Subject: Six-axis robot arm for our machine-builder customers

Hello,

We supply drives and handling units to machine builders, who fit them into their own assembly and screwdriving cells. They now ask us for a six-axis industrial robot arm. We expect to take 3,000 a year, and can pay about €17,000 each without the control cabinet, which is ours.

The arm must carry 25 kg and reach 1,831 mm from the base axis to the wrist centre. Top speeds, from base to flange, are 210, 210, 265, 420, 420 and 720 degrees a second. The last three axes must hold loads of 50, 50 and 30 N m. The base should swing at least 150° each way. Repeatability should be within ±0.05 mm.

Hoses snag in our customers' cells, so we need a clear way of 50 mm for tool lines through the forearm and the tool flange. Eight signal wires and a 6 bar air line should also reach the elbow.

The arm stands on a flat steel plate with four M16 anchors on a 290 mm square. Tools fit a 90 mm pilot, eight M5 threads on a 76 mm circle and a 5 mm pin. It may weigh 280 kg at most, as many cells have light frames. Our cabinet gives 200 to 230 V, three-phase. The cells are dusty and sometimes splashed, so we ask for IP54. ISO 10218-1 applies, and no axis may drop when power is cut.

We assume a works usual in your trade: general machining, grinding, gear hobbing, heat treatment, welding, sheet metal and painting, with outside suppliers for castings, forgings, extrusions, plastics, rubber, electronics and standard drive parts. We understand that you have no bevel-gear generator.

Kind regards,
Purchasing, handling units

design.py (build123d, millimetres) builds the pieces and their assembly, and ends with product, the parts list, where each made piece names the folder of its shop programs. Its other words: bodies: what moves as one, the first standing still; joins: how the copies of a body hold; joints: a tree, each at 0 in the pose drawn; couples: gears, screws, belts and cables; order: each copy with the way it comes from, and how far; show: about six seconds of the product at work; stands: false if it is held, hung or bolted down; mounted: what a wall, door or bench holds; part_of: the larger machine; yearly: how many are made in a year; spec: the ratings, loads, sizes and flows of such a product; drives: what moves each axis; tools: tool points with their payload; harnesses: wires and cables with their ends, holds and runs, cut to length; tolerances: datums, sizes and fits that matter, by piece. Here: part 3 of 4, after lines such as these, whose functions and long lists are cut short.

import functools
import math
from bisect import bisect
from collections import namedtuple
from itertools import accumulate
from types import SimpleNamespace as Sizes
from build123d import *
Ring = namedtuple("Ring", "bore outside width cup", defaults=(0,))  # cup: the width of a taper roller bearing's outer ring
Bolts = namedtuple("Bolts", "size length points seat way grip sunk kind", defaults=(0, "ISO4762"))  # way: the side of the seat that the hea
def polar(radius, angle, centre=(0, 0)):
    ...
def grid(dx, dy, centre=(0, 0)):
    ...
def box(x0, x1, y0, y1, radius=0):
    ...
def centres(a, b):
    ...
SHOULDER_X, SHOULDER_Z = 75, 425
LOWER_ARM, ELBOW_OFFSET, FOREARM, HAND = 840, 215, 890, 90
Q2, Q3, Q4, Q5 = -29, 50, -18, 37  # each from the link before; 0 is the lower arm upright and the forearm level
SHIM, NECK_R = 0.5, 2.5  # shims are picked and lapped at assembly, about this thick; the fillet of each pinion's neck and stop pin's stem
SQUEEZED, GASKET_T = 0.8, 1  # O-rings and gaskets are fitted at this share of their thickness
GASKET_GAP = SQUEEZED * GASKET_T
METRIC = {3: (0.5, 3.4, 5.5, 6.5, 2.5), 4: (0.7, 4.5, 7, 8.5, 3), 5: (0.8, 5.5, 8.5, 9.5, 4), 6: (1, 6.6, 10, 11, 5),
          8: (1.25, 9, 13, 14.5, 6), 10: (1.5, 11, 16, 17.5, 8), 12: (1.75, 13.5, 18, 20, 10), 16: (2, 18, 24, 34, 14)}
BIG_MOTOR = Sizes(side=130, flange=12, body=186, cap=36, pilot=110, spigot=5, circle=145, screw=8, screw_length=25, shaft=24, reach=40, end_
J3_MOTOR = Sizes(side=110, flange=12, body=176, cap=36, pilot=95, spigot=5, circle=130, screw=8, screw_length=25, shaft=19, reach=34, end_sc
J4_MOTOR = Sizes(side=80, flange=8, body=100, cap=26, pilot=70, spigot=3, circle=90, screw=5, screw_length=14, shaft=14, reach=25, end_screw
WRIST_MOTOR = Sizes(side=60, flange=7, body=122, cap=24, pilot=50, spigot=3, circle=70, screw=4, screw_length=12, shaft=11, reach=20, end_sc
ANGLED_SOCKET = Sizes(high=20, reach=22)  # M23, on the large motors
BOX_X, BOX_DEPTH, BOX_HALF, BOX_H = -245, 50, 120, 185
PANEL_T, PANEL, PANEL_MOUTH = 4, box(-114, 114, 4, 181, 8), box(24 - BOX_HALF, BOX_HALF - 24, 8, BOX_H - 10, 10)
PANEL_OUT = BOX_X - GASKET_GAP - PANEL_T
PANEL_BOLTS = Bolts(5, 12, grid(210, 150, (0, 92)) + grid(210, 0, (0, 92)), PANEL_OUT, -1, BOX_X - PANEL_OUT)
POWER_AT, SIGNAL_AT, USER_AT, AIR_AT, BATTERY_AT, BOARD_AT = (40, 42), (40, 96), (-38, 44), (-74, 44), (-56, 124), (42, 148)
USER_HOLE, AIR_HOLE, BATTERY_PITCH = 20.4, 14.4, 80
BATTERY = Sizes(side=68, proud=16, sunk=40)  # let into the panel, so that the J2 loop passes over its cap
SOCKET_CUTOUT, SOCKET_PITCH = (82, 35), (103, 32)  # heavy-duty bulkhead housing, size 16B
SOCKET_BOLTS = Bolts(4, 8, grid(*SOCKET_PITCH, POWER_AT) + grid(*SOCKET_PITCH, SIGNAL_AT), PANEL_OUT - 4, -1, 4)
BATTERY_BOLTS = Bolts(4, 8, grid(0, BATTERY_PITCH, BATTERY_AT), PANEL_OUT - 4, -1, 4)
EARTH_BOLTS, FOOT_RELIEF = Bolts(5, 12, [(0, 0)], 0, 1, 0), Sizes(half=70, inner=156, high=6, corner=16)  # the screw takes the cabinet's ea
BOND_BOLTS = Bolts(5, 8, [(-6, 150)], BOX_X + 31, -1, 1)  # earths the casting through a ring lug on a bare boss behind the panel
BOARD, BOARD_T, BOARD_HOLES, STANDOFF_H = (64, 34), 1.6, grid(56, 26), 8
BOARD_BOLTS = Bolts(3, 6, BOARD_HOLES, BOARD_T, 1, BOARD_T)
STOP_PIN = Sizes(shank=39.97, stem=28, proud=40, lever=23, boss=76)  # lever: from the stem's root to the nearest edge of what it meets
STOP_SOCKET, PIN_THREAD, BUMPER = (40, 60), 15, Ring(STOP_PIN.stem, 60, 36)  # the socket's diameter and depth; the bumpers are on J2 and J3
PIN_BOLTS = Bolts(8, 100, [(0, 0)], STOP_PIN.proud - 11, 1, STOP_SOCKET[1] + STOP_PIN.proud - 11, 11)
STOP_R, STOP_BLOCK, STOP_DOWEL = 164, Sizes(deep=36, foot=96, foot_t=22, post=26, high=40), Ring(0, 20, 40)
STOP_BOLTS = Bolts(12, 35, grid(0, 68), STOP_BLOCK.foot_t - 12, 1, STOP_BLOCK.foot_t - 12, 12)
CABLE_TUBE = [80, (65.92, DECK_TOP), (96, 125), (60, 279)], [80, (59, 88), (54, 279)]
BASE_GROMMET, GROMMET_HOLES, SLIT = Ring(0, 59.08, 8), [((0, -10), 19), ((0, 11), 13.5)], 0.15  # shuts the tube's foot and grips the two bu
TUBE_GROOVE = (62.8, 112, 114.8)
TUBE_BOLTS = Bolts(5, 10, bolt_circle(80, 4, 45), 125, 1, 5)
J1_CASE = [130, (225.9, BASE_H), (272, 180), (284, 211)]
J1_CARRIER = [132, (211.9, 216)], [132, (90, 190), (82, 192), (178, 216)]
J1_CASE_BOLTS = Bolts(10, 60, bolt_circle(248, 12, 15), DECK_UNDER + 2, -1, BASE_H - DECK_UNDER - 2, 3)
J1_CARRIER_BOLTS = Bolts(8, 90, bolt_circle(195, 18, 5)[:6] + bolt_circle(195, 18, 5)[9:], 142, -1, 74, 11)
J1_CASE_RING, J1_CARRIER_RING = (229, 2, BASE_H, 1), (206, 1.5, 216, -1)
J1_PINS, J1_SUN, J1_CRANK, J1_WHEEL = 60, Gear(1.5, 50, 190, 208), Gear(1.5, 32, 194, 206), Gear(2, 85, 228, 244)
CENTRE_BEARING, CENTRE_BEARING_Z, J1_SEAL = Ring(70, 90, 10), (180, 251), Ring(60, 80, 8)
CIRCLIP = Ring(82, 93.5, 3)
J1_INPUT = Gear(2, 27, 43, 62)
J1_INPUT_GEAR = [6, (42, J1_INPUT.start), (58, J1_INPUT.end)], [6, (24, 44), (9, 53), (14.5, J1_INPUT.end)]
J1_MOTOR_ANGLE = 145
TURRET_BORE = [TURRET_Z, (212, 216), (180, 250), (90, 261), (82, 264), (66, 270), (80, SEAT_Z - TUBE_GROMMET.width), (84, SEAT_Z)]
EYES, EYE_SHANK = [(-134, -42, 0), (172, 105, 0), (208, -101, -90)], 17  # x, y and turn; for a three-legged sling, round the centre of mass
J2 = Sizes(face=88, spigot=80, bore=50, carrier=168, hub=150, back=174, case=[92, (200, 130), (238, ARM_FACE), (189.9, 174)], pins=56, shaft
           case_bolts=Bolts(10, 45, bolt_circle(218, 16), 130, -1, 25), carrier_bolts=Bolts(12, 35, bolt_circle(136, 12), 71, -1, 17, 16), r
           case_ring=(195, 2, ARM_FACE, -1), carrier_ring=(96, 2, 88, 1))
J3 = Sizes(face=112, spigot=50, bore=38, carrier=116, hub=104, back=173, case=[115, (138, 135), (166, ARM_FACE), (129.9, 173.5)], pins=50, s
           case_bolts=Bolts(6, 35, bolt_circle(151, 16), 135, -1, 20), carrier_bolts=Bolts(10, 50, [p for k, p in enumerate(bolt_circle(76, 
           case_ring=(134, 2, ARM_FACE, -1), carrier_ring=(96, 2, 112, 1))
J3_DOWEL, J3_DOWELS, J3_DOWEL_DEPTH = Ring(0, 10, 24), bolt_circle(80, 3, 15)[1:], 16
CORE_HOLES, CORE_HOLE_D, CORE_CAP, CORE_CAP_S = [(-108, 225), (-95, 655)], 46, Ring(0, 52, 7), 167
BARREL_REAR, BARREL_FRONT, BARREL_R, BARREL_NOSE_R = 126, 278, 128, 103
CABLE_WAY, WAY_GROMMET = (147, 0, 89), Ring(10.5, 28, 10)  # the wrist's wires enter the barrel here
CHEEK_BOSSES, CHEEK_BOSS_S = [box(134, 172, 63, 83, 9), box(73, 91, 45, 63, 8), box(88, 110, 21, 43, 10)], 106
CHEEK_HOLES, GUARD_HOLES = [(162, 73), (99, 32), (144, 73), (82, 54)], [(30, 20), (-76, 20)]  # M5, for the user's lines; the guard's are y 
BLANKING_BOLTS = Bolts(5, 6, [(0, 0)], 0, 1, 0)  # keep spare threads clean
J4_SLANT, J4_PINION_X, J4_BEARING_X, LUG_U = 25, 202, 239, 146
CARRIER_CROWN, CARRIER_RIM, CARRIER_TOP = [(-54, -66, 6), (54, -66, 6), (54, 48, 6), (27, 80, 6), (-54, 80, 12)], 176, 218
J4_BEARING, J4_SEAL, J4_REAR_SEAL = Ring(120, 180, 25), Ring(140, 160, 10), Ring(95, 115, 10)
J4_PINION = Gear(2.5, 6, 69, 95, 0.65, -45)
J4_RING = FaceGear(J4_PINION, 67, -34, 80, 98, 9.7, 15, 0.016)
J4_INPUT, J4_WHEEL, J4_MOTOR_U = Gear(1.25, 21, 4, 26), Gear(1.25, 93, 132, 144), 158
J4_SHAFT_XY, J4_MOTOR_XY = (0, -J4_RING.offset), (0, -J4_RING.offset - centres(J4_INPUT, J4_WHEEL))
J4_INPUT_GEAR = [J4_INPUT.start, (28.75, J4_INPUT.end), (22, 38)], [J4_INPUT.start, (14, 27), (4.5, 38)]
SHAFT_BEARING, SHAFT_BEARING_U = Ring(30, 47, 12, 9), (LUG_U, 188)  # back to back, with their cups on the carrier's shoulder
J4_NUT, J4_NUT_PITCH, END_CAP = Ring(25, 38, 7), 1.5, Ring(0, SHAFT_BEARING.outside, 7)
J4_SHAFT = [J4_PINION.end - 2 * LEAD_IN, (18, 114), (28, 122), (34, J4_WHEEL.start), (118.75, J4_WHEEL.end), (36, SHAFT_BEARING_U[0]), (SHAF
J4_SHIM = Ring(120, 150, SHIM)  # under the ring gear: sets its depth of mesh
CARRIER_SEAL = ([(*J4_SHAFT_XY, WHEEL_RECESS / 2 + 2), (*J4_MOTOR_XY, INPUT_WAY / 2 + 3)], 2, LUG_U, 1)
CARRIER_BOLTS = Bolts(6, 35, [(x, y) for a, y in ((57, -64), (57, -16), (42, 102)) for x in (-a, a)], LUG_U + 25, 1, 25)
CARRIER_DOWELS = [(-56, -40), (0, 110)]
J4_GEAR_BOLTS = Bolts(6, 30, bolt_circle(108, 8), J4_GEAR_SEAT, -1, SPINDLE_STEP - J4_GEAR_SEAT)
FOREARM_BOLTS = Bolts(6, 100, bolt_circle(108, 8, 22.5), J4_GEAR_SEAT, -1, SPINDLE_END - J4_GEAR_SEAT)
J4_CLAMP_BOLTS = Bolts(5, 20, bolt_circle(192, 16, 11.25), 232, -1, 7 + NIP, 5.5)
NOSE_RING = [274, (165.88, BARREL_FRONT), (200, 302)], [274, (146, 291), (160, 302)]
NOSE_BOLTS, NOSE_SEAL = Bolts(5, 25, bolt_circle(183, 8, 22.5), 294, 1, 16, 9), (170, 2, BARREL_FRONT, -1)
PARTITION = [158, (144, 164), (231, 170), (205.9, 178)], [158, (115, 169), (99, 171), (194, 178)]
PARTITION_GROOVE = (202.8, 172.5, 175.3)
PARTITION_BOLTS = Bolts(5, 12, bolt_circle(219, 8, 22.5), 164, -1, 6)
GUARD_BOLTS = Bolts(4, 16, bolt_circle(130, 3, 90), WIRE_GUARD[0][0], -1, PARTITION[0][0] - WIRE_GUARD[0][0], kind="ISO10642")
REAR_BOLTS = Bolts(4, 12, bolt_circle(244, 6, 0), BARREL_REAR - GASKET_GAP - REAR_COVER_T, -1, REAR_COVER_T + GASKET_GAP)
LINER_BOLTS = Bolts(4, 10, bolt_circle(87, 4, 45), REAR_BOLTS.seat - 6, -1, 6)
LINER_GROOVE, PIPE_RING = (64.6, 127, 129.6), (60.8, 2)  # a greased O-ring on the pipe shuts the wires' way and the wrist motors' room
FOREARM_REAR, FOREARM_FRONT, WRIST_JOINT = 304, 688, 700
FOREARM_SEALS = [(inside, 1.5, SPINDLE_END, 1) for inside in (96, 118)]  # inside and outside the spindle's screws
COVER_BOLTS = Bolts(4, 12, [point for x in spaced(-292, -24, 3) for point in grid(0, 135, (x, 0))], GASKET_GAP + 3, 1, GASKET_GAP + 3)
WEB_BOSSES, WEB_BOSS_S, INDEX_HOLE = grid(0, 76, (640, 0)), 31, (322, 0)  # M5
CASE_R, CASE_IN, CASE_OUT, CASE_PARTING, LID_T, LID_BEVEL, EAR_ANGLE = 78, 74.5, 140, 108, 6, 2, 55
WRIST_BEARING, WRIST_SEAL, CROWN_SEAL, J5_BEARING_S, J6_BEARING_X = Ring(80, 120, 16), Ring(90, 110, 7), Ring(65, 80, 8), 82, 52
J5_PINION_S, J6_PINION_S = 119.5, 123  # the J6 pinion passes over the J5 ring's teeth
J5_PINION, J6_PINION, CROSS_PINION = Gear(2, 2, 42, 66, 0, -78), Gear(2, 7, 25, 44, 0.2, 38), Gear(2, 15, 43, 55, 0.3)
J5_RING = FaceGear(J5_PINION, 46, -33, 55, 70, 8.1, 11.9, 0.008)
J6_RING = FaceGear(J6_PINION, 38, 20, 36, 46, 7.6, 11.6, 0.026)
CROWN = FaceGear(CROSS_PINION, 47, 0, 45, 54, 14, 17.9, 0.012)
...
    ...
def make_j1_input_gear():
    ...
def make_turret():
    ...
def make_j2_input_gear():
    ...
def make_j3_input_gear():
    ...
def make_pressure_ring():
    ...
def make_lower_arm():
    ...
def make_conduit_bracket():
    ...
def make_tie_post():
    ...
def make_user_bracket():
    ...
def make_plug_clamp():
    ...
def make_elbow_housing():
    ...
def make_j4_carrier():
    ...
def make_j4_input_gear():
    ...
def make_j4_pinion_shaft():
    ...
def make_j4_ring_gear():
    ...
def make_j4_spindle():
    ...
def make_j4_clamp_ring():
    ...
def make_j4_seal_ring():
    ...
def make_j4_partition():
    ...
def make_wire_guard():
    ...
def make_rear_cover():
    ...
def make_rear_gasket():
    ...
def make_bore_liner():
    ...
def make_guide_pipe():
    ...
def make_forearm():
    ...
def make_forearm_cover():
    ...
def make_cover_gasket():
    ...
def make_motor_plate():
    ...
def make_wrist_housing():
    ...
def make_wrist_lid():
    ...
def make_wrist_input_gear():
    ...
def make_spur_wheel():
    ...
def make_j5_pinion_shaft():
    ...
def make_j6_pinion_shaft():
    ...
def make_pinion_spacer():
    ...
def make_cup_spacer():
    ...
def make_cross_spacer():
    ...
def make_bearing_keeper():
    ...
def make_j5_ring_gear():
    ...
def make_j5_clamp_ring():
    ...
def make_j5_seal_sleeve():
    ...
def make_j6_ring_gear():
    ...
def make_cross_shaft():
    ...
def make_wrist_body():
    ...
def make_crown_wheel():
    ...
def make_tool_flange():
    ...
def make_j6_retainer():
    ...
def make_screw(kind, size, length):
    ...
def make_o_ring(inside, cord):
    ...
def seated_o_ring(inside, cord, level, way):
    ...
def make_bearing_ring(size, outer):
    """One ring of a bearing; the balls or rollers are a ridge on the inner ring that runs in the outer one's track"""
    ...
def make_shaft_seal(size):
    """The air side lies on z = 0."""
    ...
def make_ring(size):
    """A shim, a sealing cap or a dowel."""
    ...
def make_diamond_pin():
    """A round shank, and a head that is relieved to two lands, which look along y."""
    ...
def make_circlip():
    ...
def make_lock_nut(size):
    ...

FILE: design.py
def make_key(key, shaft, middle):
    with BuildPart() as piece:
        add(key_shape(key, shaft, middle))
    return piece.part


def make_conduit_clip():
    """The two ends of the band lie on z = 0, round the screw."""
    with BuildPart() as clip:
        with BuildSketch(SIDE):
            add(Face(outline(box(-CLIP.wide / 2, CLIP.reach, 0, CLIP.tab))))
            with Locations((CLIP.reach, CLIP.bore / 2 + CLIP.band)):
                Circle(CLIP.bore / 2 + CLIP.band)
                Circle(CLIP.bore / 2, mode=Mode.SUBTRACT)
        extrude(amount=CLIP.wide / 2, both=True)
        cleared(CLIP_BOLTS)
    return clip.part


def make_split_grommet():
    with BuildPart() as grommet:
        add(make_ring(WAY_GROMMET))
        cut(prism(Plane.XY, box(0, WAY_GROMMET.outside, -SLIT / 2, SLIT / 2), 0, WAY_GROMMET.width))
    return grommet.part


def make_eye_bolt():
    with BuildPart() as eye:
        revolve(half_section([-EYE_SHANK, (10, 0), (25, 8)]), Axis.Z)
        with Locations(Pos(0, 0, 22.5) * Rot(0, 90, 0)):
            Torus(17.5, 5)
    return eye.part


def motor_sockets(motor):
    """The mouths of the power and encoder sockets: on the side, or on the wrist motors at the back."""
    if motor is WRIST_MOTOR:
        return [facing((0, y, -motor.body - motor.cap - 4), DOWN) for y in (-10, 10)]
    power = facing((motor.side / 2 + 10, 0, 26 - motor.body), AHEAD)
    if motor is BIG_MOTOR:  # an angled socket that points to the flange
        power = facing((motor.side / 2 + ANGLED_SOCKET.high, 0, power.origin.Z + ANGLED_SOCKET.reach), UP)
    return [power, facing((motor.side / 2 + 6, 0, -motor.body - 10), AHEAD)]


def motor_levels(motor):
    """The rear and front ends of the brake and of the magnets."""
    return -0.9 * motor.body, -0.7 * motor.body, -0.62 * motor.body, -0.16 * motor.body


@functools.cache
def make_motor(name):
    """Frame, flange and wound stator."""
    motor = MOTORS[name]
    half, (brake_rear, brake_front, rear, front) = motor.side / 2, motor_levels(motor)
    with BuildPart() as frame:
        with BuildSketch():
            RectangleRounded(motor.side, motor.side, motor.side / 12)
        extrude(amount=-motor.flange)
        add(prism(Plane.XY, octagon(motor.side, 0.3 * motor.side, 3), -motor.body, -motor.flange))
        revolve(half_section([-2, (motor.pilot - 0.03, motor.spigot)]), Axis.Z)
        mouth, barrel = motor_sockets(motor)[0], motor.plug + 4
        if motor is BIG_MOTOR:
            add(rod(facing(mouth.offset(-ANGLED_SOCKET.reach).origin, BACK), motor.plug, 0, ANGLED_SOCKET.high + 2))
            add(rod(mouth, barrel, -ANGLED_SOCKET.reach - barrel / 2, 0))
        elif motor is not WRIST_MOTOR:
            add(rod(mouth, barrel, -12, 0))
        journal = motor.shaft + 6.1
        cut(bore(Plane.XY, [-motor.body, (journal, brake_rear), (1.5 * half, brake_front), (journal, rear - 0.1), (half + 1, front + 0.1), (journal, motor.spigot)]))
        cleared(motor_bolts(motor))
        o_ring_groove(motor.pilot + 2, 1.5, 0, -1)
    return frame.part


@functools.cache
def make_rotor(name):
    """Shaft with its key, magnets and brake disc."""
    motor = MOTORS[name]
    journal, (brake_rear, brake_front, rear, front) = motor.shaft + 6, motor_levels(motor)
    with BuildPart() as rotor:
        revolve(half_section([-motor.body - 8, (journal, brake_front - 8), (0.6 * motor.side, brake_front - 5), (journal, rear), (motor.side / 2, front), (journal, motor.spigot + 1), (motor.shaft - 0.02, motor.reach)]), Axis.Z)
        add(key_shape(motor.key, motor.shaft, motor.reach - 2 - motor.key.length / 2))
        cut(rod(Plane.XY, motor.end_screw, motor.reach - 3 * motor.end_screw, motor.reach))
    return rotor.part


@functools.cache
def make_brake(name):
    """Coil, springs and pressure plates round the rotor's disc."""
    motor = MOTORS[name]
    rear, front, *_ = motor_levels(motor)
    with BuildPart() as brake:
        revolve(half_section([rear, (0.75 * motor.side, front)], [rear, (motor.shaft + 10, front - 8.2), (0.62 * motor.side, front - 4.8), (motor.shaft + 10, front)], 0), Axis.Z)
    return brake.part


@functools.cache
def make_encoder(name):
    motor = MOTORS[name]
    rim, back = octagon(motor.side - 4, 0.29 * motor.side, 3), facing((0, 0, -motor.body), DOWN)
    with BuildPart() as encoder:
        add(lofted(back, (0, rim), (0.55 * motor.cap, rim, 1), (0.65 * motor.cap, octagon(0.76 * motor.side, 0.2 * motor.side, 3)), (motor.cap, octagon(0.72 * motor.side, 0.19 * motor.side, 3))))
        add([rod(socket, 15, -12, 0) for socket in motor_sockets(motor)[motor is not WRIST_MOTOR:]])
        cut(rod(back, 0.6 * motor.side, 0, 10))
    return encoder.part


def reducer_case(steps, carrier, hub, bolts, ring):
    """The pin housing, with the tracks of the two main bearings."""
    with BuildPart() as case:
        middle = (steps[0] + steps[-1][1]) / 2
        rear = [(carrier + 0.1, steps[-1][1] - 4), (hub + 1, steps[-1][1])] if hub else [(carrier + 0.1, steps[-1][1])]
        revolve(half_section(steps, [steps[0], (carrier + 0.1, middle - 15.05), (carrier + 8.1, middle + 15.05), *rear]), Axis.Z)
        (tapped if bolts is J1_CASE_BOLTS else cleared)(bolts)
        o_ring_groove(*ring)
    return case.part


def crank_places(sun, crank):
    return [Pos(*polar(centres(sun, crank), angle)) * Rot(0, 0, meshed(sun, crank, angle)) for angle in (15, 135, 255)]


def crankshaft(crank, shaft, play=0.0):
    """Journals and throw of a crankshaft, up to its gear."""
    return [crank.start - 52 - play, (shaft + play, crank.start - 40 - play), (shaft + 5 + play, crank.start - 14 + play), (shaft + play, crank.start)]


def make_crank(crank, shaft):
    with BuildPart() as piece:
        revolve(half_section([*crankshaft(crank, shaft), (2 * tip_radius(crank), crank.end)], lead=0), Axis.Z)
        spur_teeth(crank)
    return piece.part


def make_j1_reducer_case():
    return reducer_case(J1_CASE, J1_CARRIER[0][1][0], 0, J1_CASE_BOLTS, J1_CASE_RING)


def make_j1_reducer_carrier():
    diameter, middle = J1_CARRIER[0][1][0], (J1_CASE[0] + J1_CASE[-1][1]) / 2
    with BuildPart() as carrier:
        revolve(half_section(*J1_CARRIER), Axis.Z)
        add(hoop(diameter - 2, diameter + 8, middle - 15, middle + 15))
        cut(*[bore(Plane(place), crankshaft(J1_CRANK, J2.shaft, 0.06)) for place in crank_places(J1_SUN, J1_CRANK)])
        cut(rod(Plane.XY, CIRCLIP.outside, CENTRE_BEARING_Z[0] - CIRCLIP.width, CENTRE_BEARING_Z[0] + 0.15))
        cleared(J1_CARRIER_BOLTS)
        o_ring_groove(*J1_CARRIER_RING)
    return carrier.part


def make_reducer_case(joint):
    return reducer_case(joint.case, joint.carrier, joint.hub, joint.case_bolts, joint.case_ring)


def make_reducer_carrier(joint):
    middle = (joint.case[0] + joint.case[-1][1]) / 2
    with BuildPart() as carrier:
        outside = [joint.face - 5, (joint.spigot - 0.03, joint.face), (joint.carrier, middle - 15), (joint.carrier + 8, middle + 15), (joint.carrier, joint.back - 5), (joint.hub, joint.back)]
        revolve(half_section(outside, [outside[0], (joint.bore, joint.crank.start - 56), (2 * tip_radius(joint.sun) + 3, joint.back)]), Axis.Z)
        cut(*[bore(Plane(place), crankshaft(joint.crank, joint.shaft, 0.06)) for place in crank_places(joint.sun, joint.crank)])
        tapped(joint.carrier_bolts)
        if joint is J3:
            cut(*[rod(spot(Plane.XY, p, joint.face - J3_DOWEL_DEPTH), J3_DOWEL.outside + 0.02, 0, J3_DOWEL.width + 0.5) for p in J3_DOWELS])
        o_ring_groove(*joint.carrier_ring)
    return carrier.part


def make_panel_socket():
    """Heavy-duty bulkhead housing, size 16B, with its insert; the panel's outer face is z = 0."""
    with BuildPart() as socket:
        add(prism(Plane.XY, box(-56.5, 56.5, -21.7, 21.7, 4), 0, 4))
        add(prism(Plane.XY, box(-46.5, 46.5, -21, 21, 5), 4, 26))
        add(prism(Plane.XY, box(-40.5, 40.5, -17, 17, 3), -10, 0))
        cut(prism(Plane.XY, box(-42, 42, -17.5, 17.5, 3), 14, 26), *[rod(spot(Plane.XY, p), METRIC[4][1], 0, 4) for p in grid(*SOCKET_PITCH)])
    return socket.part


def make_bulkhead(thread, collar, proud, passage):
    """A round socket or air union with a collar; the sheet's outer face is z = 0."""
    with BuildPart() as fitting:
        revolve(half_section([-14, (thread, 0), (collar, 4), (thread + 1, proud)], passage and [-14, (passage, proud)]), Axis.Z)
    return fitting.part


def make_nut(thread, flats, high):
    with BuildPart() as nut:
        with BuildSketch():
            RegularPolygon(flats / 2, 6, major_radius=False)
            Circle(thread / 2, mode=Mode.SUBTRACT)
        extrude(amount=high)
    return nut.part


def make_battery_box():
    half = BATTERY.side / 2
    with BuildPart() as case:
        add(prism(Plane.XY, box(-half - 4, half + 4, -half - 12, half + 12, 6), 0, 4))
        add(drafted(Plane.XY, box(-half, half, -half, half, 8), -BATTERY.sunk, BATTERY.proud, 0, edge=3))
        cut(*[rod(spot(Plane.XY, p), METRIC[4][1], 0, 4) for p in grid(0, BATTERY_PITCH)])
    return case.part


def make_standoff():
    with BuildPart() as standoff:
        add(hoop(3, 4.2, 0, STANDOFF_H))
    return standoff.part


def make_tool_holder():
    """The cell's bracket: a dished plate on the flange, with the spindle's clamp and two arms."""
    with BuildPart() as holder:
        add(revolved(FRONT, [(28.5, HAND), (66, HAND, 2), (66, HAND + 14, 10), (46, HAND + 36, 6), (28.5, HAND + 36)]))
        add(hoop(56, 68, -68, -14, TOOL_AXIS))
        for y in (-38, 24):
            add(prism(Plane(TOOL_AXIS.location * SIDE.location), TOOL_ARM, y, y + 14))
        add(prism(TOOL_AXIS, box(33, 62, -38, 38, 8), -94, -66))
        cut(rod(TOOL_AXIS, 56, -200, 100), rod(FRONT, 300, HAND - 60, HAND))
        cleared(TOOL_SCREWS, FRONT)
    return holder.part


def make_tool_spindle():
    with BuildPart() as spindle:
        add(revolved(TOOL_AXIS, [(0, -205), (30, -205, 4), (36, -185, 30), (36, -126, 30), (28, -112), (28, 34), (32, 36), (32, 44), (29, 46), (29, 62, 4), (0, 62)]))
    return spindle.part


def make_tool_nose():
    with BuildPart() as nose:
        add(revolved(TOOL_AXIS, [(0, -248), (7, -248), (19, -217, 6), (27, -211, 2), (27, -205), (0, -205)]))
    return nose.part


def make_tool_gripper():
    with BuildPart() as gripper:
        add(prism(TOOL_AXIS, box(62, 84, -10, 38, 4), -90, -56))
        for corners in TOOL_JAWS:
            add(prism(Plane(TOOL_AXIS.location * SIDE.location), corners, -38, -14))
    return gripper.part


ROOT = Location()
ARM = Pos(SHOULDER_X, 0, SHOULDER_Z) * Rot(0, Q2, 0)
ELBOW = ARM * Pos(0, 0, LOWER_ARM) * Rot(0, Q3, 0)
FORE = ELBOW * Pos(0, 0, ELBOW_OFFSET) * Rot(Q4, 0, 0)
CASE = FORE * Pos(FOREARM, 0, 0)
WRIST = CASE * Rot(0, Q5, 0)
TOOL_AXIS = Plane(WRIST.inverse() * Pos((WRIST * Pos(HAND, 0, 0)).position + Vector(TOOL_OFFSET)))


def on(link, plane=Plane.XY, level=0, turn=0, way=1):
    """The place on a link's work plane, at a level along it and turned about it; way -1 turns the piece over."""
    return link * spot(plane, O, level, way).location * Rot(0, 0, turn)


J4_SHAFT_TURN = 180 - (Q4 + J4_SLANT) * J4_RING.teeth / J4_PINION.teeth
PINION_TURNS = (-Q5 * J5_RING.teeth / J5_PINION.teeth, (180 - Q5) * J6_RING.teeth / J6_PINION.teeth)
SHOULDER, KNUCKLE, BARREL, SPINE, J5_CASE, J5_HUB, NOSE = on(ROOT, J2_AXIS), on(ELBOW, SIDE), on(ELBOW, J4_AXIS), on(FORE, FRONT), on(CASE, SIDE), on(WRIST, SIDE), on(WRIST, FRONT)
DRIVE, INLINE = on(ELBOW, J4_DRIVE), on(on(ELBOW, USER_SEAT), PLUG_SEAT)
DRIVE_SHAFT = on(DRIVE, spot(Plane.XY, J4_SHAFT_XY), turn=J4_SHAFT_TURN)
PINIONS = [on(CASE, axis, turn=turn) for axis, turn in zip(PINION_AXES, PINION_TURNS)]

# Motors of J1 to J6: size, seat, the rotor's turn that meshes its gear, and the link that carries it
MOTORS = {"Large": BIG_MOTOR, "J3": J3_MOTOR, "J4": J4_MOTOR, "Wrist": WRIST_MOTOR}
AXES = [("Large", on(ROOT, J1_SEAT), J1_MOTOR_ANGLE - 90 - meshed(J1_WHEEL, J1_INPUT, J1_MOTOR_ANGLE), "turret"), ("Large", on(ROOT, J2_SEAT), 90, "turret"), ("J3", on(ELBOW, J3_SEAT), 0, "elbow"),
        ("J4", on(DRIVE, J4_SEAT), -meshed(J4_WHEEL, J4_INPUT, -90, J4_SHAFT_TURN), "elbow"),
        *[("Wrist", on(FORE, seat), meshed(WRIST_WHEEL, WRIST_INPUT, angle, -turn), "forearm") for seat, angle, turn in zip(WRIST_SEATS, MOTOR_ANGLES, PINION_TURNS)]]
SEATS, ROTORS = [seat for _, seat, _, _ in AXES], [seat * Rot(0, 0, turn) for _, seat, turn, _ in AXES]
PINS = [(on(ROOT, J1_PIN), "turret"), *[(on(ARM, seat), "lower arm") for seat in ARM_PINS]]
CLIPS = [(on(on(ROOT, TURRET_POSTS[0]), POST_CLIP, turn=-50), "turret"), *[(on(on(ARM, seat), HAT_CLIP, turn=turn), "lower arm") for seat, turn in zip(HAT_SEATS, (25, 20))],
         (on(on(ELBOW, ELBOW_POSTS[0]), POST_CLIP, turn=-20), "elbow"), (on(on(ROOT, SHOULDER_POST), POST_CLIP, turn=38), "turret")]
BLANKED = [(on(ROOT, HOOD_SEAT), "turret"), *[(on(ELBOW, spot(SIDE, xz, CHEEK_BOSS_S)), "elbow") for xz in CHEEK_HOLES[:2]], (on(FORE, spot(SIDE, WEB_BOSSES[1], WEB_BOSS_S, -1)), "forearm")]


def end_screw(motor, length, seat):
    return Bolts(motor.end_screw, length, [O], seat, 1, seat - motor.reach)


# Each set of screws, and the places and bodies where it is used
SCREWS = {
    "Panel screw": (PANEL_BOLTS, [(on(ROOT, FRONT), "base")]),
    "Socket screw": (SOCKET_BOLTS, [(on(ROOT, FRONT), "base")]),
    "Battery screw": (BATTERY_BOLTS, [(on(ROOT, FRONT), "base")]),
    "Earth screw": (EARTH_BOLTS, [(on(ROOT, EARTH_SEAT), "base")]),
    "Bonding screw": (BOND_BOLTS, [(on(ROOT, FRONT), "base")]),
    "Board screw": (BOARD_BOLTS, [(on(ROOT, BOARD_SEAT), "base")]),
    "Stop screw": (STOP_BOLTS, [(on(ROOT, STOP_SEAT), "base")]),
    "Tube screw": (TUBE_BOLTS, [(ROOT, "base")]),
    "J1 case screw": (J1_CASE_BOLTS, [(ROOT, "base")]),

    "J1 carrier screw": (J1_CARRIER_BOLTS, [(ROOT, "turret")]),
    "J1 gear screw": (end_screw(BIG_MOTOR, 30, J1_INPUT_GEAR[1][2][1]), [(ROTORS[0], "J1 rotor")]),
    "J2 gear screw": (end_screw(BIG_MOTOR, 110, J2.sun.end), [(ROTORS[1], "J2 rotor")]),
    "J3 gear screw": (end_screw(J3_MOTOR, 110, J3.sun.end), [(ROTORS[2], "J3 rotor")]),
    "J4 gear screw": (end_screw(J4_MOTOR, 20, J4_INPUT_GEAR[0][-1][1]), [(ROTORS[3], "J4 rotor")]),
    "Wrist gear screw": (end_screw(WRIST_MOTOR, 35, WRIST_INPUT.end), [(ROTORS[4], "J5 rotor"), (ROTORS[5], "J6 rotor")]),
    "Large motor screw": (motor_bolts(BIG_MOTOR), [(seat, "turret") for seat in SEATS[:2]]),
    "J3 motor screw": (motor_bolts(J3_MOTOR), [(SEATS[2], "elbow")]),
    "J4 motor screw": (motor_bolts(J4_MOTOR), [(SEATS[3], "elbow")]),
    "Wrist motor screw": (motor_bolts(WRIST_MOTOR), [(seat, "forearm") for seat in SEATS[4:]]),
    "J2 carrier screw": (J2.carrier_bolts, [(SHOULDER, "turret")]),
    "J2 case screw": (J2.case_bolts, [(on(ARM, SIDE), "lower arm")]),
    "J3 case screw": (J3.case_bolts, [(on(ARM, J3_AXIS), "lower arm")]),
    "J3 carrier screw": (J3.carrier_bolts, [(KNUCKLE, "elbow")]),
    "Pin screw": (PIN_BOLTS, PINS),
    "Clip screw": (CLIP_BOLTS, CLIPS),
    "Grease plug": (GREASE_PLUG, [(on(ROOT, TURRET_PLUG), "turret"), *[(on(ARM, seat), "lower arm") for seat in ARM_PLUGS], (on(CASE, LID_PLUG), "forearm"), (on(WRIST, BODY_PLUG), "wrist")]),
    "Drain plug": (DRAIN_PLUG, [(on(ROOT, BASE_DRAIN), "base"), *[(on(ARM, seat), "lower arm") for seat in ARM_DRAINS], (on(ELBOW, ELBOW_DRAIN), "elbow"), (on(CASE, WRIST_DRAIN), "forearm"),
                                (on(WRIST, BODY_DRAIN), "wrist"), (on(ELBOW, ELBOW_PLUG), "elbow")]),
    "Conduit bracket screw": (HAT_BOLTS, [(on(ARM, seat), "lower arm") for seat in HAT_SEATS]),
    "Post screw": (POST_BOLTS, [(on(ROOT, BASE_POST), "base"), *[(on(ROOT, seat), "turret") for seat in TURRET_POSTS], *[(on(ELBOW, seat), "elbow") for seat in ELBOW_POSTS], (on(FORE, FOREARM_POST), "forearm"),
                                (on(ROOT, SHOULDER_POST), "turret")]),
    "User bracket screw": (USER_BOLTS, [(on(ELBOW, USER_SEAT), "elbow")]),
    "Plug clamp screw": (PLUG_BOLTS, [(INLINE, "elbow")]),
    "Blanking screw": (BLANKING_BOLTS, BLANKED),
    "J4 clamp screw": (J4_CLAMP_BOLTS, [(BARREL, "elbow")]),
    "Seal ring screw": (NOSE_BOLTS, [(BARREL, "elbow")]),
    "Partition screw": (PARTITION_BOLTS, [(BARREL, "elbow")]),
    "Guard screw": (GUARD_BOLTS, [(BARREL, "elbow")]),
    "Rear cover screw": (REAR_BOLTS, [(BARREL, "elbow")]),
    "Liner screw": (LINER_BOLTS, [(BARREL, "elbow")]),
    "J4 carrier screw": (CARRIER_BOLTS, [(DRIVE, "elbow")]),
    "J4 ring screw": (J4_GEAR_BOLTS, [(SPINE, "forearm")]),
    "Forearm screw": (FOREARM_BOLTS, [(SPINE, "forearm")]),
    "Cover screw": (COVER_BOLTS, [(on(FORE, COVER_SEAT), "forearm")]),
    "Wrist screw": (WRIST_BOLTS, [(SPINE, "forearm")]),
    "Bridge screw": (BRIDGE_BOLTS, [(SPINE, "forearm")]),
    "Plate screw": (PLATE_BOLTS, [(SPINE, "forearm")]),
    "Keeper screw": (KEEPER_BOLTS, [(on(CASE, FRONT), "forearm")]),
    "J5 clamp screw": (J5_CLAMP_BOLTS, [(J5_CASE, "forearm")]),
    "Lid screw": (LID_BOLTS, [(J5_CASE, "forearm")]),
    "J5 hub screw": (J5_HUB_BOLTS, [(J5_HUB, "wrist")]),
    "Retainer screw": (RETAINER_BOLTS, [(NOSE, "wrist")]),
    "Flange screw": (FLANGE_BOLTS, [(NOSE, "flange")]),
    "Tool screw": (TOOL_SCREWS, [(NOSE, "flange")]),
}


def back_to_back(place, size, levels):
    return on(place, level=levels[0]), on(place, level=levels[1] + size.width, way=-1)


# Each size of bearing, its name and grams, and for each use its place and the bodies of its outer and inner ring
BEARINGS = {
    "Centre bearing": (CENTRE_BEARING, "thin section ball bearing 6814, 70 x 90 x 10", 140, [(on(ROOT, level=z), "turret", "centre gear") for z in CENTRE_BEARING_Z]),
    "J4 bearing": (J4_BEARING, "crossed roller bearing 120 x 180 x 25, split outer ring, 100 kN", 2600, [(on(BARREL, level=J4_BEARING_X), "elbow", "forearm")]),
    "Shaft bearing": (SHAFT_BEARING, "taper roller bearing 32906, 30 x 47 x 12, 17.6 kN", 74, [(place, "elbow", "J4 pinion") for place in back_to_back(DRIVE_SHAFT, SHAFT_BEARING, SHAFT_BEARING_U)]),
    "Pinion bearing": (PINION_BEARING, "angular contact ball bearing 7004 B, 40 degrees, 20 x 42 x 12, 13.4 kN", 64,
                       [(place, "forearm", name) for shaft, name in zip(PINIONS, ("J5 pinion", "J6 pinion")) for place in back_to_back(shaft, PINION_BEARING, PINION_BEARING_X)]),
    "Cross bearing": (CROSS_BEARING, "taper roller bearing 32004, 20 x 42 x 15, 24.2 kN", 98, [(place, "wrist", "cross shaft") for place in back_to_back(J5_HUB, CROSS_BEARING, CROSS_BEARING_S)]),
    "Wrist bearing": (WRIST_BEARING, "crossed roller bearing 80 x 120 x 16, split outer ring, 42.1 kN", 700, [(on(J5_CASE, level=J5_BEARING_S), "forearm", "wrist"), (on(NOSE, level=J6_BEARING_X), "wrist", "flange")]),
}


def screws(name):
    bolts, uses = SCREWS[name]
    return [on(place, spot(Plane.XY, point), bolts.seat, way=bolts.way) * make_screw(bolts.kind, bolts.size, bolts.length) for place, _ in uses for point in bolts.points]


def rings(name, outer):
    return [place * make_bearing_ring(BEARINGS[name][0], outer) for place, _, _ in BEARINGS[name][3]]


if __name__ == "__main__":
    user_faces = [(on(ROOT, spot(FRONT, USER_AT), PANEL_OUT, way=-1), PANEL_T), (on(on(ELBOW, USER_SEAT), spot(USER_FACE, ELBOW_USER_AT)), SHEET_T)]
    air_faces = [(on(ROOT, spot(FRONT, AIR_AT), PANEL_OUT, way=-1), PANEL_T), (on(on(ELBOW, USER_SEAT), spot(USER_FACE, ELBOW_AIR_AT)), SHEET_T)]
    j1_crank, j2_crank, j3_crank = make_crank(J1_CRANK, J2.shaft), make_crank(J2.crank, J2.shaft), make_crank(J3.crank, J3.shaft)
    wrist_input_gear, spur_wheel, tie_post = make_wrist_input_gear(), make_spur_wheel(), make_tie_post()
    preloaded = [*[(place, PINION_BEARING_X[1]) for place in PINIONS], (J5_HUB, CROSS_BEARING_S[1])]
    assembly = Compound(children=[
        ROOT * make_base(),  # Base-1
        on(ROOT, FRONT, BOX_X - (GASKET_GAP + GASKET_T) / 2) * make_panel_gasket(),  # Panel gasket-1
        on(ROOT, FRONT, PANEL_OUT) * make_connector_panel(),  # Connector panel-1
        on(ROOT, spot(FRONT, POWER_AT), PANEL_OUT, way=-1) * make_panel_socket(),  # Power socket-1
        on(ROOT, spot(FRONT, SIGNAL_AT), PANEL_OUT, way=-1) * make_panel_socket(),  # Panel socket-1
        *[place * make_bulkhead(20, 26, 20, 0) for place, _ in user_faces],  # User socket
        *[on(place, level=-t, way=-1) * make_nut(20, 24, 4) for place, t in user_faces],  # User socket nut
        *[place * make_bulkhead(14, 19, 18, 4) for place, _ in air_faces],  # Air union
        *[on(place, level=-t, way=-1) * make_nut(14, 18, 4) for place, t in air_faces],  # Air union nut
        on(ROOT, spot(FRONT, BATTERY_AT), PANEL_OUT, way=-1) * make_battery_box(),  # Battery box-1
        *[on(ROOT, spot(BOARD_SEAT, p), -STANDOFF_H) * make_standoff() for p in BOARD_HOLES],  # Standoff
        on(ROOT, BOARD_SEAT) * make_backup_board(),  # Backup board-1
        on(ROOT, STOP_SEAT) * make_stop_block(),  # Stop block-1
        on(ROOT, STOP_SEAT, -STOP_DOWEL.width / 2) * make_ring(STOP_DOWEL),  # Stop dowel-1
        ROOT * make_cable_tube(),  # Cable tube-1
        on(ROOT, level=CABLE_TUBE[1][0]) * make_base_grommet(),  # Base grommet-1
        on(ROOT, level=sum(TUBE_GROOVE[1:]) / 2) * make_o_ring(62.4, 2),  # Tube O-ring-1
        ROOT * make_j1_reducer_case(),  # J1 reducer case-1
        ROOT * make_j1_reducer_carrier(),  # J1 reducer carrier-1
        *[place * j1_crank for place in crank_places(J1_SUN, J1_CRANK)],  # J1 reducer crank
        ROOT * seated_o_ring(*J1_CASE_RING),  # J1 case O-ring-1
        ROOT * seated_o_ring(*J1_CARRIER_RING),  # J1 carrier O-ring-1
        on(ROOT, level=CENTRE_BEARING_Z[0] - CIRCLIP.width) * make_circlip(),  # Circlip-1
        ROOT * make_centre_gear(),  # Centre gear-1
        ROOT * make_turret(),  # Turret-1
        on(ROOT, level=TURRET_BORE[-3][1] + J1_SEAL.width, way=-1) * make_shaft_seal(J1_SEAL),  # J1 seal-1
        on(ROOT, level=TURRET_BORE[-2][1]) * make_tube_grommet(),  # Tube grommet-1
        *[on(ROOT, seat) * make_eye_bolt() for seat in EYE_SEATS],  # Eye bolt
        *[place * make_stop_pin() for place, _ in PINS],  # Stop pin
        *[on(place, level=STOP_PIN.proud - BUMPER.width) * make_stop_bumper() for place, _ in PINS[1:]],  # Stop bumper
        ROTORS[0] * make_j1_input_gear(),  # J1 input gear-1
        ROTORS[1] * make_j2_input_gear(),  # J2 input gear-1
        SHOULDER * make_reducer_carrier(J2),  # J2 reducer carrier-1
        *[SHOULDER * place * j2_crank for place in crank_places(J2.sun, J2.crank)],  # J2 reducer crank
        on(ARM, SIDE) * make_reducer_case(J2),  # J2 reducer case-1
        SHOULDER * seated_o_ring(*J2.case_ring),  # J2 case O-ring-1
        SHOULDER * seated_o_ring(*J2.carrier_ring),  # J2 carrier O-ring-1
        ARM * make_lower_arm(),  # Lower arm-1
        *[on(ARM, spot(SIDE, xz), CORE_CAP_S) * make_ring(CORE_CAP) for xz in CORE_HOLES],  # Core cap
        *[on(ARM, seat) * make_conduit_bracket() for seat in HAT_SEATS],  # Conduit bracket
        *[place * tie_post for place, _ in SCREWS["Post screw"][1]],  # Tie post
        *[place * make_conduit_clip() for place, _ in CLIPS],  # Conduit clip
        *[on(place, level=-SHEET_T, way=-1) * make_nut(6, 10, 5.2) for place, _ in CLIPS],  # Clip nut
        on(ARM, J3_AXIS) * make_reducer_case(J3),  # J3 reducer case-1
        KNUCKLE * make_reducer_carrier(J3),  # J3 reducer carrier-1
        *[KNUCKLE * place * j3_crank for place in crank_places(J3.sun, J3.crank)],  # J3 reducer crank
        KNUCKLE * seated_o_ring(*J3.case_ring),  # J3 case O-ring-1
        KNUCKLE * seated_o_ring(*J3.carrier_ring),  # J3 carrier O-ring-1
        ROTORS[2] * make_j3_input_gear(),  # J3 input gear-1
        ELBOW * make_elbow_housing(),  # Elbow housing-1
        on(KNUCKLE, level=J3.carrier_bolts.seat) * make_pressure_ring(),  # Pressure ring-1
        *[on(KNUCKLE, facing((*p, 0), UP, (*p, 0)), J3.face - J3_DOWEL_DEPTH) * make_diamond_pin() for p in J3_DOWELS],  # J3 dowel
        on(ELBOW, WAY_SEAT) * make_split_grommet(),  # Elbow grommet-1
        on(ELBOW, USER_SEAT) * make_user_bracket(),  # User bracket-1
        INLINE * make_plug_clamp(),  # Plug clamp-1
        DRIVE * make_j4_carrier(),  # J4 carrier-1
        DRIVE * seated_o_ring(*CARRIER_SEAL),  # J4 carrier O-ring-1
        *[on(DRIVE, spot(Plane.XY, p), LUG_U - 9) * make_ring(Ring(0, 6, 16)) for p in CARRIER_DOWELS],  # Carrier dowel
        ROTORS[3] * make_j4_input_gear(),  # J4 input gear-1
        DRIVE_SHAFT * make_j4_pinion_shaft(),  # J4 pinion shaft-1
        on(SPINE, level=J4_BEARING_X - SHIM) * make_ring(J4_SHIM),  # J4 shim-1
        on(DRIVE_SHAFT, level=SHAFT_BEARING_U[1] + SHAFT_BEARING.width) * make_lock_nut(J4_NUT),  # J4 lock nut-1
        on(DRIVE_SHAFT, level=CARRIER_TOP - 1, way=-1) * make_ring(END_CAP),  # Sealing cap-1
        BARREL * make_j4_clamp_ring(),  # J4 clamp ring-1
        BARREL * make_j4_seal_ring(),  # J4 seal ring-1
        BARREL * seated_o_ring(*NOSE_SEAL),  # Nose O-ring-1
        on(BARREL, level=NOSE_RING[1][1][1] + J4_SEAL.width, way=-1) * make_shaft_seal(J4_SEAL),  # J4 front seal-1
        BARREL * make_j4_partition(),  # J4 partition-1
        on(BARREL, level=sum(PARTITION_GROOVE[1:]) / 2) * make_o_ring(202.4, 2),  # Partition O-ring-1
        on(BARREL, level=PARTITION[1][1][1] - J4_REAR_SEAL.width) * make_shaft_seal(J4_REAR_SEAL),  # J4 rear seal-1
        on(BARREL, level=BARREL_REAR - (GASKET_GAP + GASKET_T) / 2) * make_rear_gasket(),  # Rear gasket-1
        on(BARREL, level=REAR_BOLTS.seat) * make_rear_cover(),  # Rear cover-1
        BARREL * make_bore_liner(),  # Bore liner-1
        on(BARREL, level=sum(LINER_GROOVE[1:]) / 2) * make_o_ring(*PIPE_RING),  # Pipe O-ring-1
        BARREL * make_wire_guard(),  # Wire guard-1
        SPINE * make_j4_spindle(),  # J4 spindle-1
        on(FORE, J4_RING_PLANE) * make_j4_ring_gear(),  # J4 ring gear-1
        FORE * make_forearm(),  # Forearm-1
        SPINE * seated_o_ring(*FOREARM_SEALS[0]),  # Inner spindle O-ring-1
        SPINE * seated_o_ring(*FOREARM_SEALS[1]),  # Outer spindle O-ring-1
        SPINE * make_guide_pipe(),  # Guide pipe-1
        on(FORE, COVER_SEAT, (GASKET_GAP - GASKET_T) / 2) * make_cover_gasket(),  # Cover gasket-1
        on(FORE, COVER_SEAT) * make_forearm_cover(),  # Forearm cover-1
        *[on(SPINE, spot(Plane.XY, p), FOREARM_FRONT - 8) * make_ring(Ring(0, 6, 28)) for p in WRIST_DOWELS],  # Wrist dowel
        SPINE * make_motor_plate(),  # Motor plate-1
        SPINE * seated_o_ring(*PLATE_SEAL),  # Plate O-ring-1
        *[place * wrist_input_gear for place in ROTORS[4:]],  # Wrist input gear
        CASE * make_wrist_housing(),  # Wrist housing-1
        CASE * make_wrist_lid(),  # Wrist lid-1
        J5_CASE * seated_o_ring(*LID_SEAL),  # Lid O-ring-1
        PINIONS[0] * make_j5_pinion_shaft(),  # J5 pinion shaft-1
        PINIONS[1] * make_j6_pinion_shaft(),  # J6 pinion shaft-1
        *[place * make_cup_spacer() for place in PINIONS],  # Cup spacer
        *[place * make_pinion_spacer() for place in PINIONS],  # Pinion spacer
        *[on(place, level=level - SHIM) * make_ring(SHAFT_SHIM) for place, level in preloaded],  # Preload shim
        on(CASE, FRONT, KEEPER_BOLTS.seat) * make_bearing_keeper(),  # Bearing keeper-1
        *[place * make_key(PINION_KEY, WHEEL_BORE, PINION_KEY_AT) for place in PINIONS],  # Pinion key
        *[on(place, level=-WHEEL_X, way=-1) * spur_wheel for place in PINIONS],  # Spur wheel
        *[on(place, level=-WHEEL_X) * make_lock_nut(PINION_NUT) for place in PINIONS],  # Pinion lock nut
        on(J5_CASE, level=CASE_IN + 0.2) * make_shaft_seal(WRIST_SEAL),  # Wrist seal-1
        J5_CASE * make_j5_clamp_ring(),  # J5 clamp ring-1
        on(WRIST, J5_RING_PLANE) * make_j5_ring_gear(),  # J5 ring gear-1
        J5_HUB * make_j5_seal_sleeve(),  # J5 seal sleeve-1
        J5_HUB * seated_o_ring(*SLEEVE_SEAL),  # Sleeve O-ring-1
        J5_HUB * make_cross_shaft(),  # Cross shaft-1
        J5_HUB * make_key(CROSS_KEY, CROSS_BEARING.bore, CROSS_KEY_AT),  # Cross key-1
        J5_HUB * make_cross_spacer(),  # Cross spacer-1
        on(J5_HUB, level=J5_BEARING_S + WRIST_BEARING.width) * make_ring(RING_SHIM),  # Ring shim-1
        on(NOSE, level=J6_BEARING_X - SHIM) * make_ring(RING_SHIM),  # Ring shim-2
        on(J5_HUB, level=CROSS_BEARING_S[1] + CROSS_BEARING.width) * make_ring(SHAFT_SHIM),  # J6 shim-1
        on(J5_HUB, level=J6_PINION_S) * make_j6_ring_gear(),  # J6 ring gear-1
        on(J5_HUB, level=J6_PINION_S + J6_HUB_END) * make_lock_nut(CROSS_NUT),  # Cross lock nut-1
        WRIST * make_wrist_body(),  # Wrist body-1
        on(NOSE, level=BODY_BORE[1][1] - CROWN_SEAL.width) * make_shaft_seal(CROWN_SEAL),  # Crown seal-1
        on(WRIST, CROWN_PLANE) * make_crown_wheel(),  # Crown wheel-1
        NOSE * make_tool_flange(),  # Tool flange-1
        NOSE * make_j6_retainer(),  # J6 retainer-1
        NOSE * seated_o_ring(*RETAINER_SEAL),  # Retainer O-ring-1
        *[on(NOSE, level=abs(a + b) / 2) * make_o_ring(77, 1.5) for _, a, b in (CROWN_GROOVE, FLANGE_GROOVE)],  # Flange O-ring
        on(NOSE, level=J6_RETAINER[1][1][1] + WRIST_SEAL.width, way=-1) * make_shaft_seal(WRIST_SEAL),  # Wrist seal-2
        WRIST * make_tool_holder(),  # Tool holder-1
        WRIST * make_tool_spindle(),  # Tool spindle-1
        WRIST * make_tool_nose(),  # Tool nose-1
        WRIST * make_tool_gripper(),  # Tool gripper-1
        *[place * make_motor("Large") for place in SEATS[:2]],  # Large motor
        *[place * make_rotor("Large") for place in ROTORS[:2]],  # Large rotor
        *[place * make_brake("Large") for place in SEATS[:2]],  # Large brake
        *[place * make_encoder("Large") for place in SEATS[:2]],  # Large encoder
        *[place * seated_o_ring(MOTORS["Large"].pilot + 2, 1.5, 0, -1) for place in SEATS[:2]],  # Large motor O-ring
        *[place * make_motor("J3") for place in SEATS[2:3]],  # J3 motor
        *[place * make_rotor("J3") for place in ROTORS[2:3]],  # J3 rotor
        *[place * make_brake("J3") for place in SEATS[2:3]],  # J3 brake
        *[place * make_encoder("J3") for place in SEATS[2:3]],  # J3 encoder
        *[place * seated_o_ring(MOTORS["J3"].pilot + 2, 1.5, 0, -1) for place in SEATS[2:3]],  # J3 motor O-ring
        *[place * make_motor("J4") for place in SEATS[3:4]],  # J4 motor
        *[place * make_rotor("J4") for place in ROTORS[3:4]],  # J4 rotor
        *[place * make_brake("J4") for place in SEATS[3:4]],  # J4 brake
        *[place * make_encoder("J4") for place in SEATS[3:4]],  # J4 encoder
        *[place * seated_o_ring(MOTORS["J4"].pilot + 2, 1.5, 0, -1) for place in SEATS[3:4]],  # J4 motor O-ring
        *[place * make_motor("Wrist") for place in SEATS[4:]],  # Wrist motor
        *[place * make_rotor("Wrist") for place in ROTORS[4:]],  # Wrist rotor
        *[place * make_brake("Wrist") for place in SEATS[4:]],  # Wrist brake
        *[place * make_encoder("Wrist") for place in SEATS[4:]],  # Wrist encoder
        *[place * seated_o_ring(MOTORS["Wrist"].pilot + 2, 1.5, 0, -1) for place in SEATS[4:]],  # Wrist motor O-ring
        *rings("Centre bearing", True),  # Centre bearing outer ring
        *rings("Centre bearing", False),  # Centre bearing inner ring
        *rings("J4 bearing", True),  # J4 bearing outer ring
        *rings("J4 bearing", False),  # J4 bearing inner ring
        *rings("Shaft bearing", True),  # Shaft bearing outer ring
        *rings("Shaft bearing", False),  # Shaft bearing inner ring
        *rings("Pinion bearing", True),  # Pinion bearing outer ring
        *rings("Pinion bearing", False),  # Pinion bearing inner ring
        *rings("Cross bearing", True),  # Cross bearing outer ring
        *rings("Cross bearing", False),  # Cross bearing inner ring
        *rings("Wrist bearing", True),  # Wrist bearing outer ring
        *rings("Wrist bearing", False),  # Wrist bearing inner ring
        *screws("Panel screw"),  # Panel screw
        *screws("Socket screw"),  # Socket screw
        *screws("Battery screw"),  # Battery screw
        *screws("Earth screw"),  # Earth screw
        *screws("Bonding screw"),  # Bonding screw
        *screws("Board screw"),  # Board screw
        *screws("Stop screw"),  # Stop screw
        *screws("Tube screw"),  # Tube screw
        *screws("J1 case screw"),  # J1 case screw
        *screws("J1 carrier screw"),  # J1 carrier screw
        *screws("J1 gear screw"),  # J1 gear screw
        *screws("J2 gear screw"),  # J2 gear screw
        *screws("J3 gear screw"),  # J3 gear screw
        *screws("J4 gear screw"),  # J4 gear screw
        *screws("Wrist gear screw"),  # Wrist gear screw
        *screws("Large motor screw"),  # Large motor screw
        *screws("J3 motor screw"),  # J3 motor screw
        *screws("J4 motor screw"),  # J4 motor screw
        *screws("Wrist motor screw"),  # Wrist motor screw
        *screws("J2 carrier screw"),  # J2 carrier screw
        *screws("J2 case screw"),  # J2 case screw
        *screws("J3 case screw"),  # J3 case screw
        *screws("J3 carrier screw"),  # J3 carrier screw
        *screws("Pin screw"),  # Pin screw
        *screws("Clip screw"),  # Clip screw
        *screws("Grease plug"),  # Grease plug
        *screws("Drain plug"),  # Drain plug
        *screws("Conduit bracket screw"),  # Conduit bracket screw
        *screws("Post screw"),  # Post screw
        *screws("User bracket screw"),  # User bracket screw
        *screws("Plug clamp screw"),  # Plug clamp screw
        *screws("Blanking screw"),  # Blanking screw
        *screws("J4 clamp screw"),  # J4 clamp screw
        *screws("Seal ring screw"),  # Seal ring screw
        *screws("Partition screw"),  # Partition screw
        *screws("Guard screw"),  # Guard screw
        *screws("Rear cover screw"),  # Rear cover screw
        *screws("Liner screw"),  # Liner screw
        *screws("J4 carrier screw"),  # J4 carrier screw
        *screws("J4 ring screw"),  # J4 ring screw
        *screws("Forearm screw"),  # Forearm screw
        *screws("Cover screw"),  # Cover screw
        *screws("Wrist screw"),  # Wrist screw
        *screws("Bridge screw"),  # Bridge screw
        *screws("Plate screw"),  # Plate screw
        *screws("Keeper screw"),  # Keeper screw
        *screws("J5 clamp screw"),  # J5 clamp screw
        *screws("Lid screw"),  # Lid screw
        *screws("J5 hub screw"),  # J5 hub screw
        *screws("Retainer screw"),  # Retainer screw
        *screws("Flange screw"),  # Flange screw
        *screws("Tool screw"),  # Tool screw
    ])


# ---- Helpers for the product's lists
def point(place, *xyz):
    return [round(v, 3) for v in (place * Pos(*(xyz or (0, 0, 0)))).position]


def way_of(place, *xyz):
    return [round(v, 6) for v in (place * Pos(*(xyz or UP))).position - place.position]


def copies(name, count, first=1):
    return [f"{name}-{k}" for k in range(first, first + count)]


def singles(*names):
    return [f"{name}-1" for name in names]


def screw_set(name, use=0):
    count = len(SCREWS[name][0].points)
    return copies(name, count, use * count + 1)


def motor_part(axis, part):
    name = AXES[axis][0]
    return f"{name} {part}-{[size for size, *_ in AXES[:axis + 1]].count(name)}"


def reducer_parts(joint):
    return [*singles(f"{joint} reducer case", f"{joint} reducer carrier"), *copies(f"{joint} reducer crank", 3)]


def put(names, place=None, way=1, travel=60, **more):
    """A step of the order: the copies come along the z axis of a place, from the side that way names."""
    step = {"put": [names] if isinstance(names, str) else names, **more}
    return {**step, "from": way_of(place, 0, 0, way), "travel": travel} if place is not None else step


def screw_in(name, use=0):
    bolts, uses = SCREWS[name]
    return put(screw_set(name, use), uses[use][0], bolts.way, bolts.length + bolts.sunk + 5)


def fit_bearing(name, use, way, travel=60):
    return put([f"{name} outer ring-{use + 1}", f"{name} inner ring-{use + 1}"], BEARINGS[name][3][use][0], way, travel)

def fit_motor(axis, gear, gear_screw, travel):
    """The motor gets its O-ring and input gear on the bench, and goes in with them."""
    name, seat, *_ = AXES[axis]
    use = int(motor_part(axis, "motor")[-1]) - 1
    bench = [put([motor_part(axis, part) for part in ("motor", "rotor", "brake", "encoder")]), put(motor_part(axis, "motor O-ring"), seat), put(gear, seat), screw_in(gear_screw, use * (name == "Wrist"))]
    return [{"group": f"motor {axis + 1}", "steps": bench}, put(f"@motor {axis + 1}", seat, -1, travel), screw_in(f"{name} motor screw", use)]


def fit_screwed(copy, screw, use=0, travel=40):
    bolts, uses = SCREWS[screw]
    return [put(copy, uses[use][0], bolts.way, travel), screw_in(screw, use)]


def wound_in(names, place, pinion, travel):
    """An offset pinion is screwed into its ring gear along its own helix."""
    return put(names, place, 1, travel, lead=2 * math.pi / twist(pinion), at=point(place))


def fit_pinion(k, pinion, travel):
    """A wrist pinion gets its bearings and spacers on the bench, and goes in with them."""
    name, place = f"J{k + 5} pinion", PINIONS[k]
    bench = [put(f"{name} shaft-1"), fit_bearing("Pinion bearing", 2 * k, 1, 90), *[put(f"{ring}-{k + 1}", place, 1, 75) for ring in ("Pinion spacer", "Preload shim", "Cup spacer")], fit_bearing("Pinion bearing", 2 * k + 1, -1)]
    return [{"group": name, "steps": bench}, wound_in(f"@{name}", place, pinion, travel)]


def thread(male, diameter, pitch, z0, z1, xy=O):
    return {"male": male, "d": diameter, "pitch": pitch, "from": [*xy, z0], "to": [*xy, z1]}


def threads_of(bolts):
    pitch = METRIC[bolts.size][0]
    return [thread(False, bolts.size, pitch, bolts.seat - bolts.way * bolts.grip, bolts.seat - bolts.way * (bolts.length + 1.5 * pitch), xy) for xy in bolts.points]


def made(material, finish, *names, **more):
    return {name: {"folder": name.lower().replace(" ", "_"), "material": material, "finish": finish, **more} for name in names}


def bought(name, material, finish, grams, **more):
    return {"bought": name, "material": material, "finish": finish, "grams": round(grams, 1), **more}


def lip_seal(size):
    return bought(f"rotary shaft seal {size.bore} x {size.outside} x {size.width}, type A, FKM", "rubber FKM", "black rubber", size.outside * size.width / 16)


def shim(size):
    return bought(f"shim ring DIN 988 {size.bore} x {size.outside} x {size.width}", "steel", "steel", 0.0062 * (size.outside**2 - size.bore**2) * size.width)


def lock_nut(size, pitch):
    return bought(f"self-locking slotted bearing nut M{size.bore} x {pitch}", "steel", "blackened steel", 0.0058 * (size.outside**2 - size.bore**2) * size.width, threads=[thread(False, size.bore, pitch, 0, size.width)])


def hinge(name, parent, place, axis=UP, moves=None, span=None, pose=0):
    joint = {"name": name, "type": "hinge", "on": parent, "moves": moves or name, "at": point(place), "axis": way_of(place, *axis)}
    return {**joint, "range": [span[0] - pose, span[1] - pose]} if span else joint


def geared(follower, driver, ratio, *between, **more):
    return {"follows": follower, "drive": driver, "ratio": ratio, "between": list(between), **more}


YELLOW, GREY, BLACK, RED, GEAR_STEEL = "#f7e400 paint", "#46484b paint", "#222326 paint", "#c4242c plastic", "case-hardening steel 16MnCr5"
RATINGS = {"Large": (2.7, 12, 18), "J3": (1.4, 7, 10), "J4": (0.6, 2.2, 3), "Wrist": (0.5, 1.6, 3)}  # kW without end; N m and amps at stall; at top speed no winding generates more than 195 V
REDUCERS = {"J1": ("hollow cycloidal reducer, 60 pins, 1200 N m, with main bearings and seals", 13000, 11500, 380, J1_SUN, J1_CRANK, ROOT, "turret", -J1_PINS),
            "J2": ("cycloidal reducer, 56 pins, 1600 N m, with main bearings and seals", 7800, 11500, 420, J2.sun, J2.crank, SHOULDER, "turret", -J2.pins),
            "J3": ("cycloidal reducer, 50 pins, 600 N m, with main bearings and seals", 2400, 4400, 200, J3.sun, J3.crank, KNUCKLE, "elbow", -J3.pins)}
WRIST_STAGE = WRIST_WHEEL.teeth / WRIST_INPUT.teeth
RATIOS = [J1_PINS * J1_CRANK.teeth / J1_SUN.teeth * J1_WHEEL.teeth / J1_INPUT.teeth, J2.pins * J2.crank.teeth / J2.sun.teeth, J3.pins * J3.crank.teeth / J3.sun.teeth,
          J4_RING.teeth / J4_PINION.teeth * J4_WHEEL.teeth / J4_INPUT.teeth, J5_RING.teeth / J5_PINION.teeth * WRIST_STAGE,
          CROWN.teeth / CROSS_PINION.teeth * J6_RING.teeth / J6_PINION.teeth * WRIST_STAGE]  # 121, 138, 100, 49, 55 and 41 to 1
EFFICIENCIES, SPEEDS = (0.8, 0.85, 0.85, 0.8, 0.75, 0.8), (210, 210, 265, 420, 420, 720)
PEAK, TOP_RPM = 2.5, 5000  # the amplifier's current limit, in rated torques; the motors' top speed
TOOL = "screwdriving tool of the cell, 24 V 60 W, with its bracket and gripper"

PIECES = {
    **made("cast iron", BLACK, "Base"),
    **made("ductile iron", YELLOW, "Turret"),
    **made("aluminium A356", YELLOW, "Lower arm", "Elbow housing", "Forearm"),
    **made("aluminium A356", GREY, "Wrist housing", "Wrist body"),
    **made("aluminium A356", BLACK, "J4 carrier"),
    **made("aluminium 6061-T6", GREY, "J4 seal ring", "J6 retainer", "Wrist lid"),
    **made("aluminium 6061-T6", YELLOW, "Motor plate"),
    **made("aluminium 6061-T6", "aluminium", "J4 partition", "Guide pipe"),
    **made("aluminium 5052-H32", BLACK, "Rear cover"),
    **made("PC-ABS", "#f7e400 plastic", "Forearm cover"),
    **made("acetal (POM)", "white plastic", "Bore liner", "Wire guard"),
    **made("acetal (POM)", "black plastic", "Plug clamp"),
    **made("mild steel S235", BLACK, "Connector panel", "User bracket", "Tie post"),
    **made("mild steel S235", YELLOW, "Conduit bracket"),
    **made("mild steel S235", "blackened steel", "Bearing keeper", "Stop pin"),
    **made("steel C45", "blackened steel", "Stop block", "Cable tube", "J4 clamp ring", "J5 clamp ring", "Pinion spacer", "Cup spacer", "Cross spacer", "Pressure ring"),
    **made("alloy steel 42CrMo4", "steel", "J4 spindle", "J5 seal sleeve", "Tool flange"),
    **made("TPU", "black plastic", "Stop bumper"),
    **made(GEAR_STEEL, "steel", "Centre gear", "J1 input gear", "J2 input gear", "J3 input gear", "J4 input gear", "Wrist input gear", "Spur wheel", "J4 ring gear", "J5 ring gear", "J6 ring gear", "Crown wheel"),
    **made(GEAR_STEEL, "steel", "J4 pinion shaft", threads=[thread(True, J4_NUT.bore, J4_NUT_PITCH, J4_SHAFT[-2][1], J4_SHAFT[-1][1])]),
    **made(GEAR_STEEL, "steel", "J5 pinion shaft", "J6 pinion shaft", threads=[thread(True, PINION_NUT.bore, 1, PINION_SHANK[-2][1], PINION_SHANK[-1][1])]),
    **made(GEAR_STEEL, "steel", "Cross shaft", threads=[thread(True, CROSS_NUT.bore, 1, CROSS_SHAFT[-2][1], CROSS_SHAFT[-1][1])]),
    **made("FR4", "green", "Backup board"),
    **made("rubber NBR", "black rubber", "Panel gasket", "Rear gasket", "Cover gasket", "Tube grommet", "Base grommet"),
    "Power socket": bought("heavy-duty bulkhead socket, size 16B, with modules for 8 poles of 40 A and 20 of 16 A, and earth, 500 V", "aluminium", "grey paint", 260),
    "Panel socket": bought("heavy-duty bulkhead socket, size 16B, 72 poles, 250 V 10 A", "aluminium", "grey paint", 210),
    "User socket": bought("round panel socket M20, 8 poles, 30 V 2 A, with cap", "brass", RED, 35, threads=[thread(True, 20, 1, 0, -14)]),
    "User socket nut": bought("panel nut M20 x 1", "brass", "nickel", 6, threads=[thread(False, 20, 1, 0, 4)]),
    "Air union": bought("push-in bulkhead union M14, 6 mm tube", "brass", "nickel", 28, threads=[thread(True, 14, 1, 0, -14)]),
    "Air union nut": bought("panel nut M14 x 1", "brass", "nickel", 4, threads=[thread(False, 14, 1, 0, 4)]),
    "Battery box": bought("panel-mount battery box with gasket and four alkaline C cells, 6 V", "ABS", "black plastic", 340),
    "Clip nut": {"bought": "ISO4032 M6"},
    "Conduit clip": bought("rubber-lined clip DIN 3016, 19 x 15", "steel", "black rubber", 18),
    "Elbow grommet": bought("split cable grommet for a 28 hole and a 10 bundle", "rubber NBR", "black rubber", 6),
    "Standoff": {"bought": f"STANDOFF M3x{STANDOFF_H}"},
    "Circlip": bought("bore circlip DIN 472 90 x 3", "spring steel", "blackened steel", 33, flexible=True),
    "Eye bolt": bought("eye bolt DIN 580 M10", "steel", "zinc steel", 110, threads=[thread(True, 10, 1.5, 0, -EYE_SHANK)]),
    "Stop dowel": bought("hardened dowel ISO 8734 20 x 40", "bearing steel", "ground steel", 98),
    "J3 dowel": bought("hardened diamond locating pin, shank 10 m6 x 16, head 9.98 x 8", "bearing steel", "ground steel", 13),
    "Carrier dowel": {"bought": "ISO2338 6x16"},
    "Wrist dowel": {"bought": "ISO2338 6x28"},
    "J4 shim": shim(J4_SHIM), "Ring shim": shim(RING_SHIM), "J6 shim": shim(SHAFT_SHIM), "Preload shim": shim(SHAFT_SHIM),
    "J4 lock nut": lock_nut(J4_NUT, J4_NUT_PITCH),
    "Pinion lock nut": lock_nut(PINION_NUT, 1),
    "Cross lock nut": lock_nut(CROSS_NUT, 1),
    "Pinion key": bought("round-ended parallel key 5 x 5 x 14", "steel C45", "steel", 2.5),
    "Cross key": bought("round-ended parallel key 6 x 6 x 20", "steel C45", "steel", 5.3),
    "Sealing cap": bought("rubber-covered sealing cap 47 x 7", "rubber NBR", "black rubber", 17),
    "Core cap": bought("rubber-covered sealing cap 52 x 7", "rubber NBR", "black rubber", 21),
    "J1 seal": lip_seal(J1_SEAL), "J4 front seal": lip_seal(J4_SEAL), "J4 rear seal": lip_seal(J4_REAR_SEAL), "Wrist seal": lip_seal(WRIST_SEAL), "Crown seal": lip_seal(CROWN_SEAL),
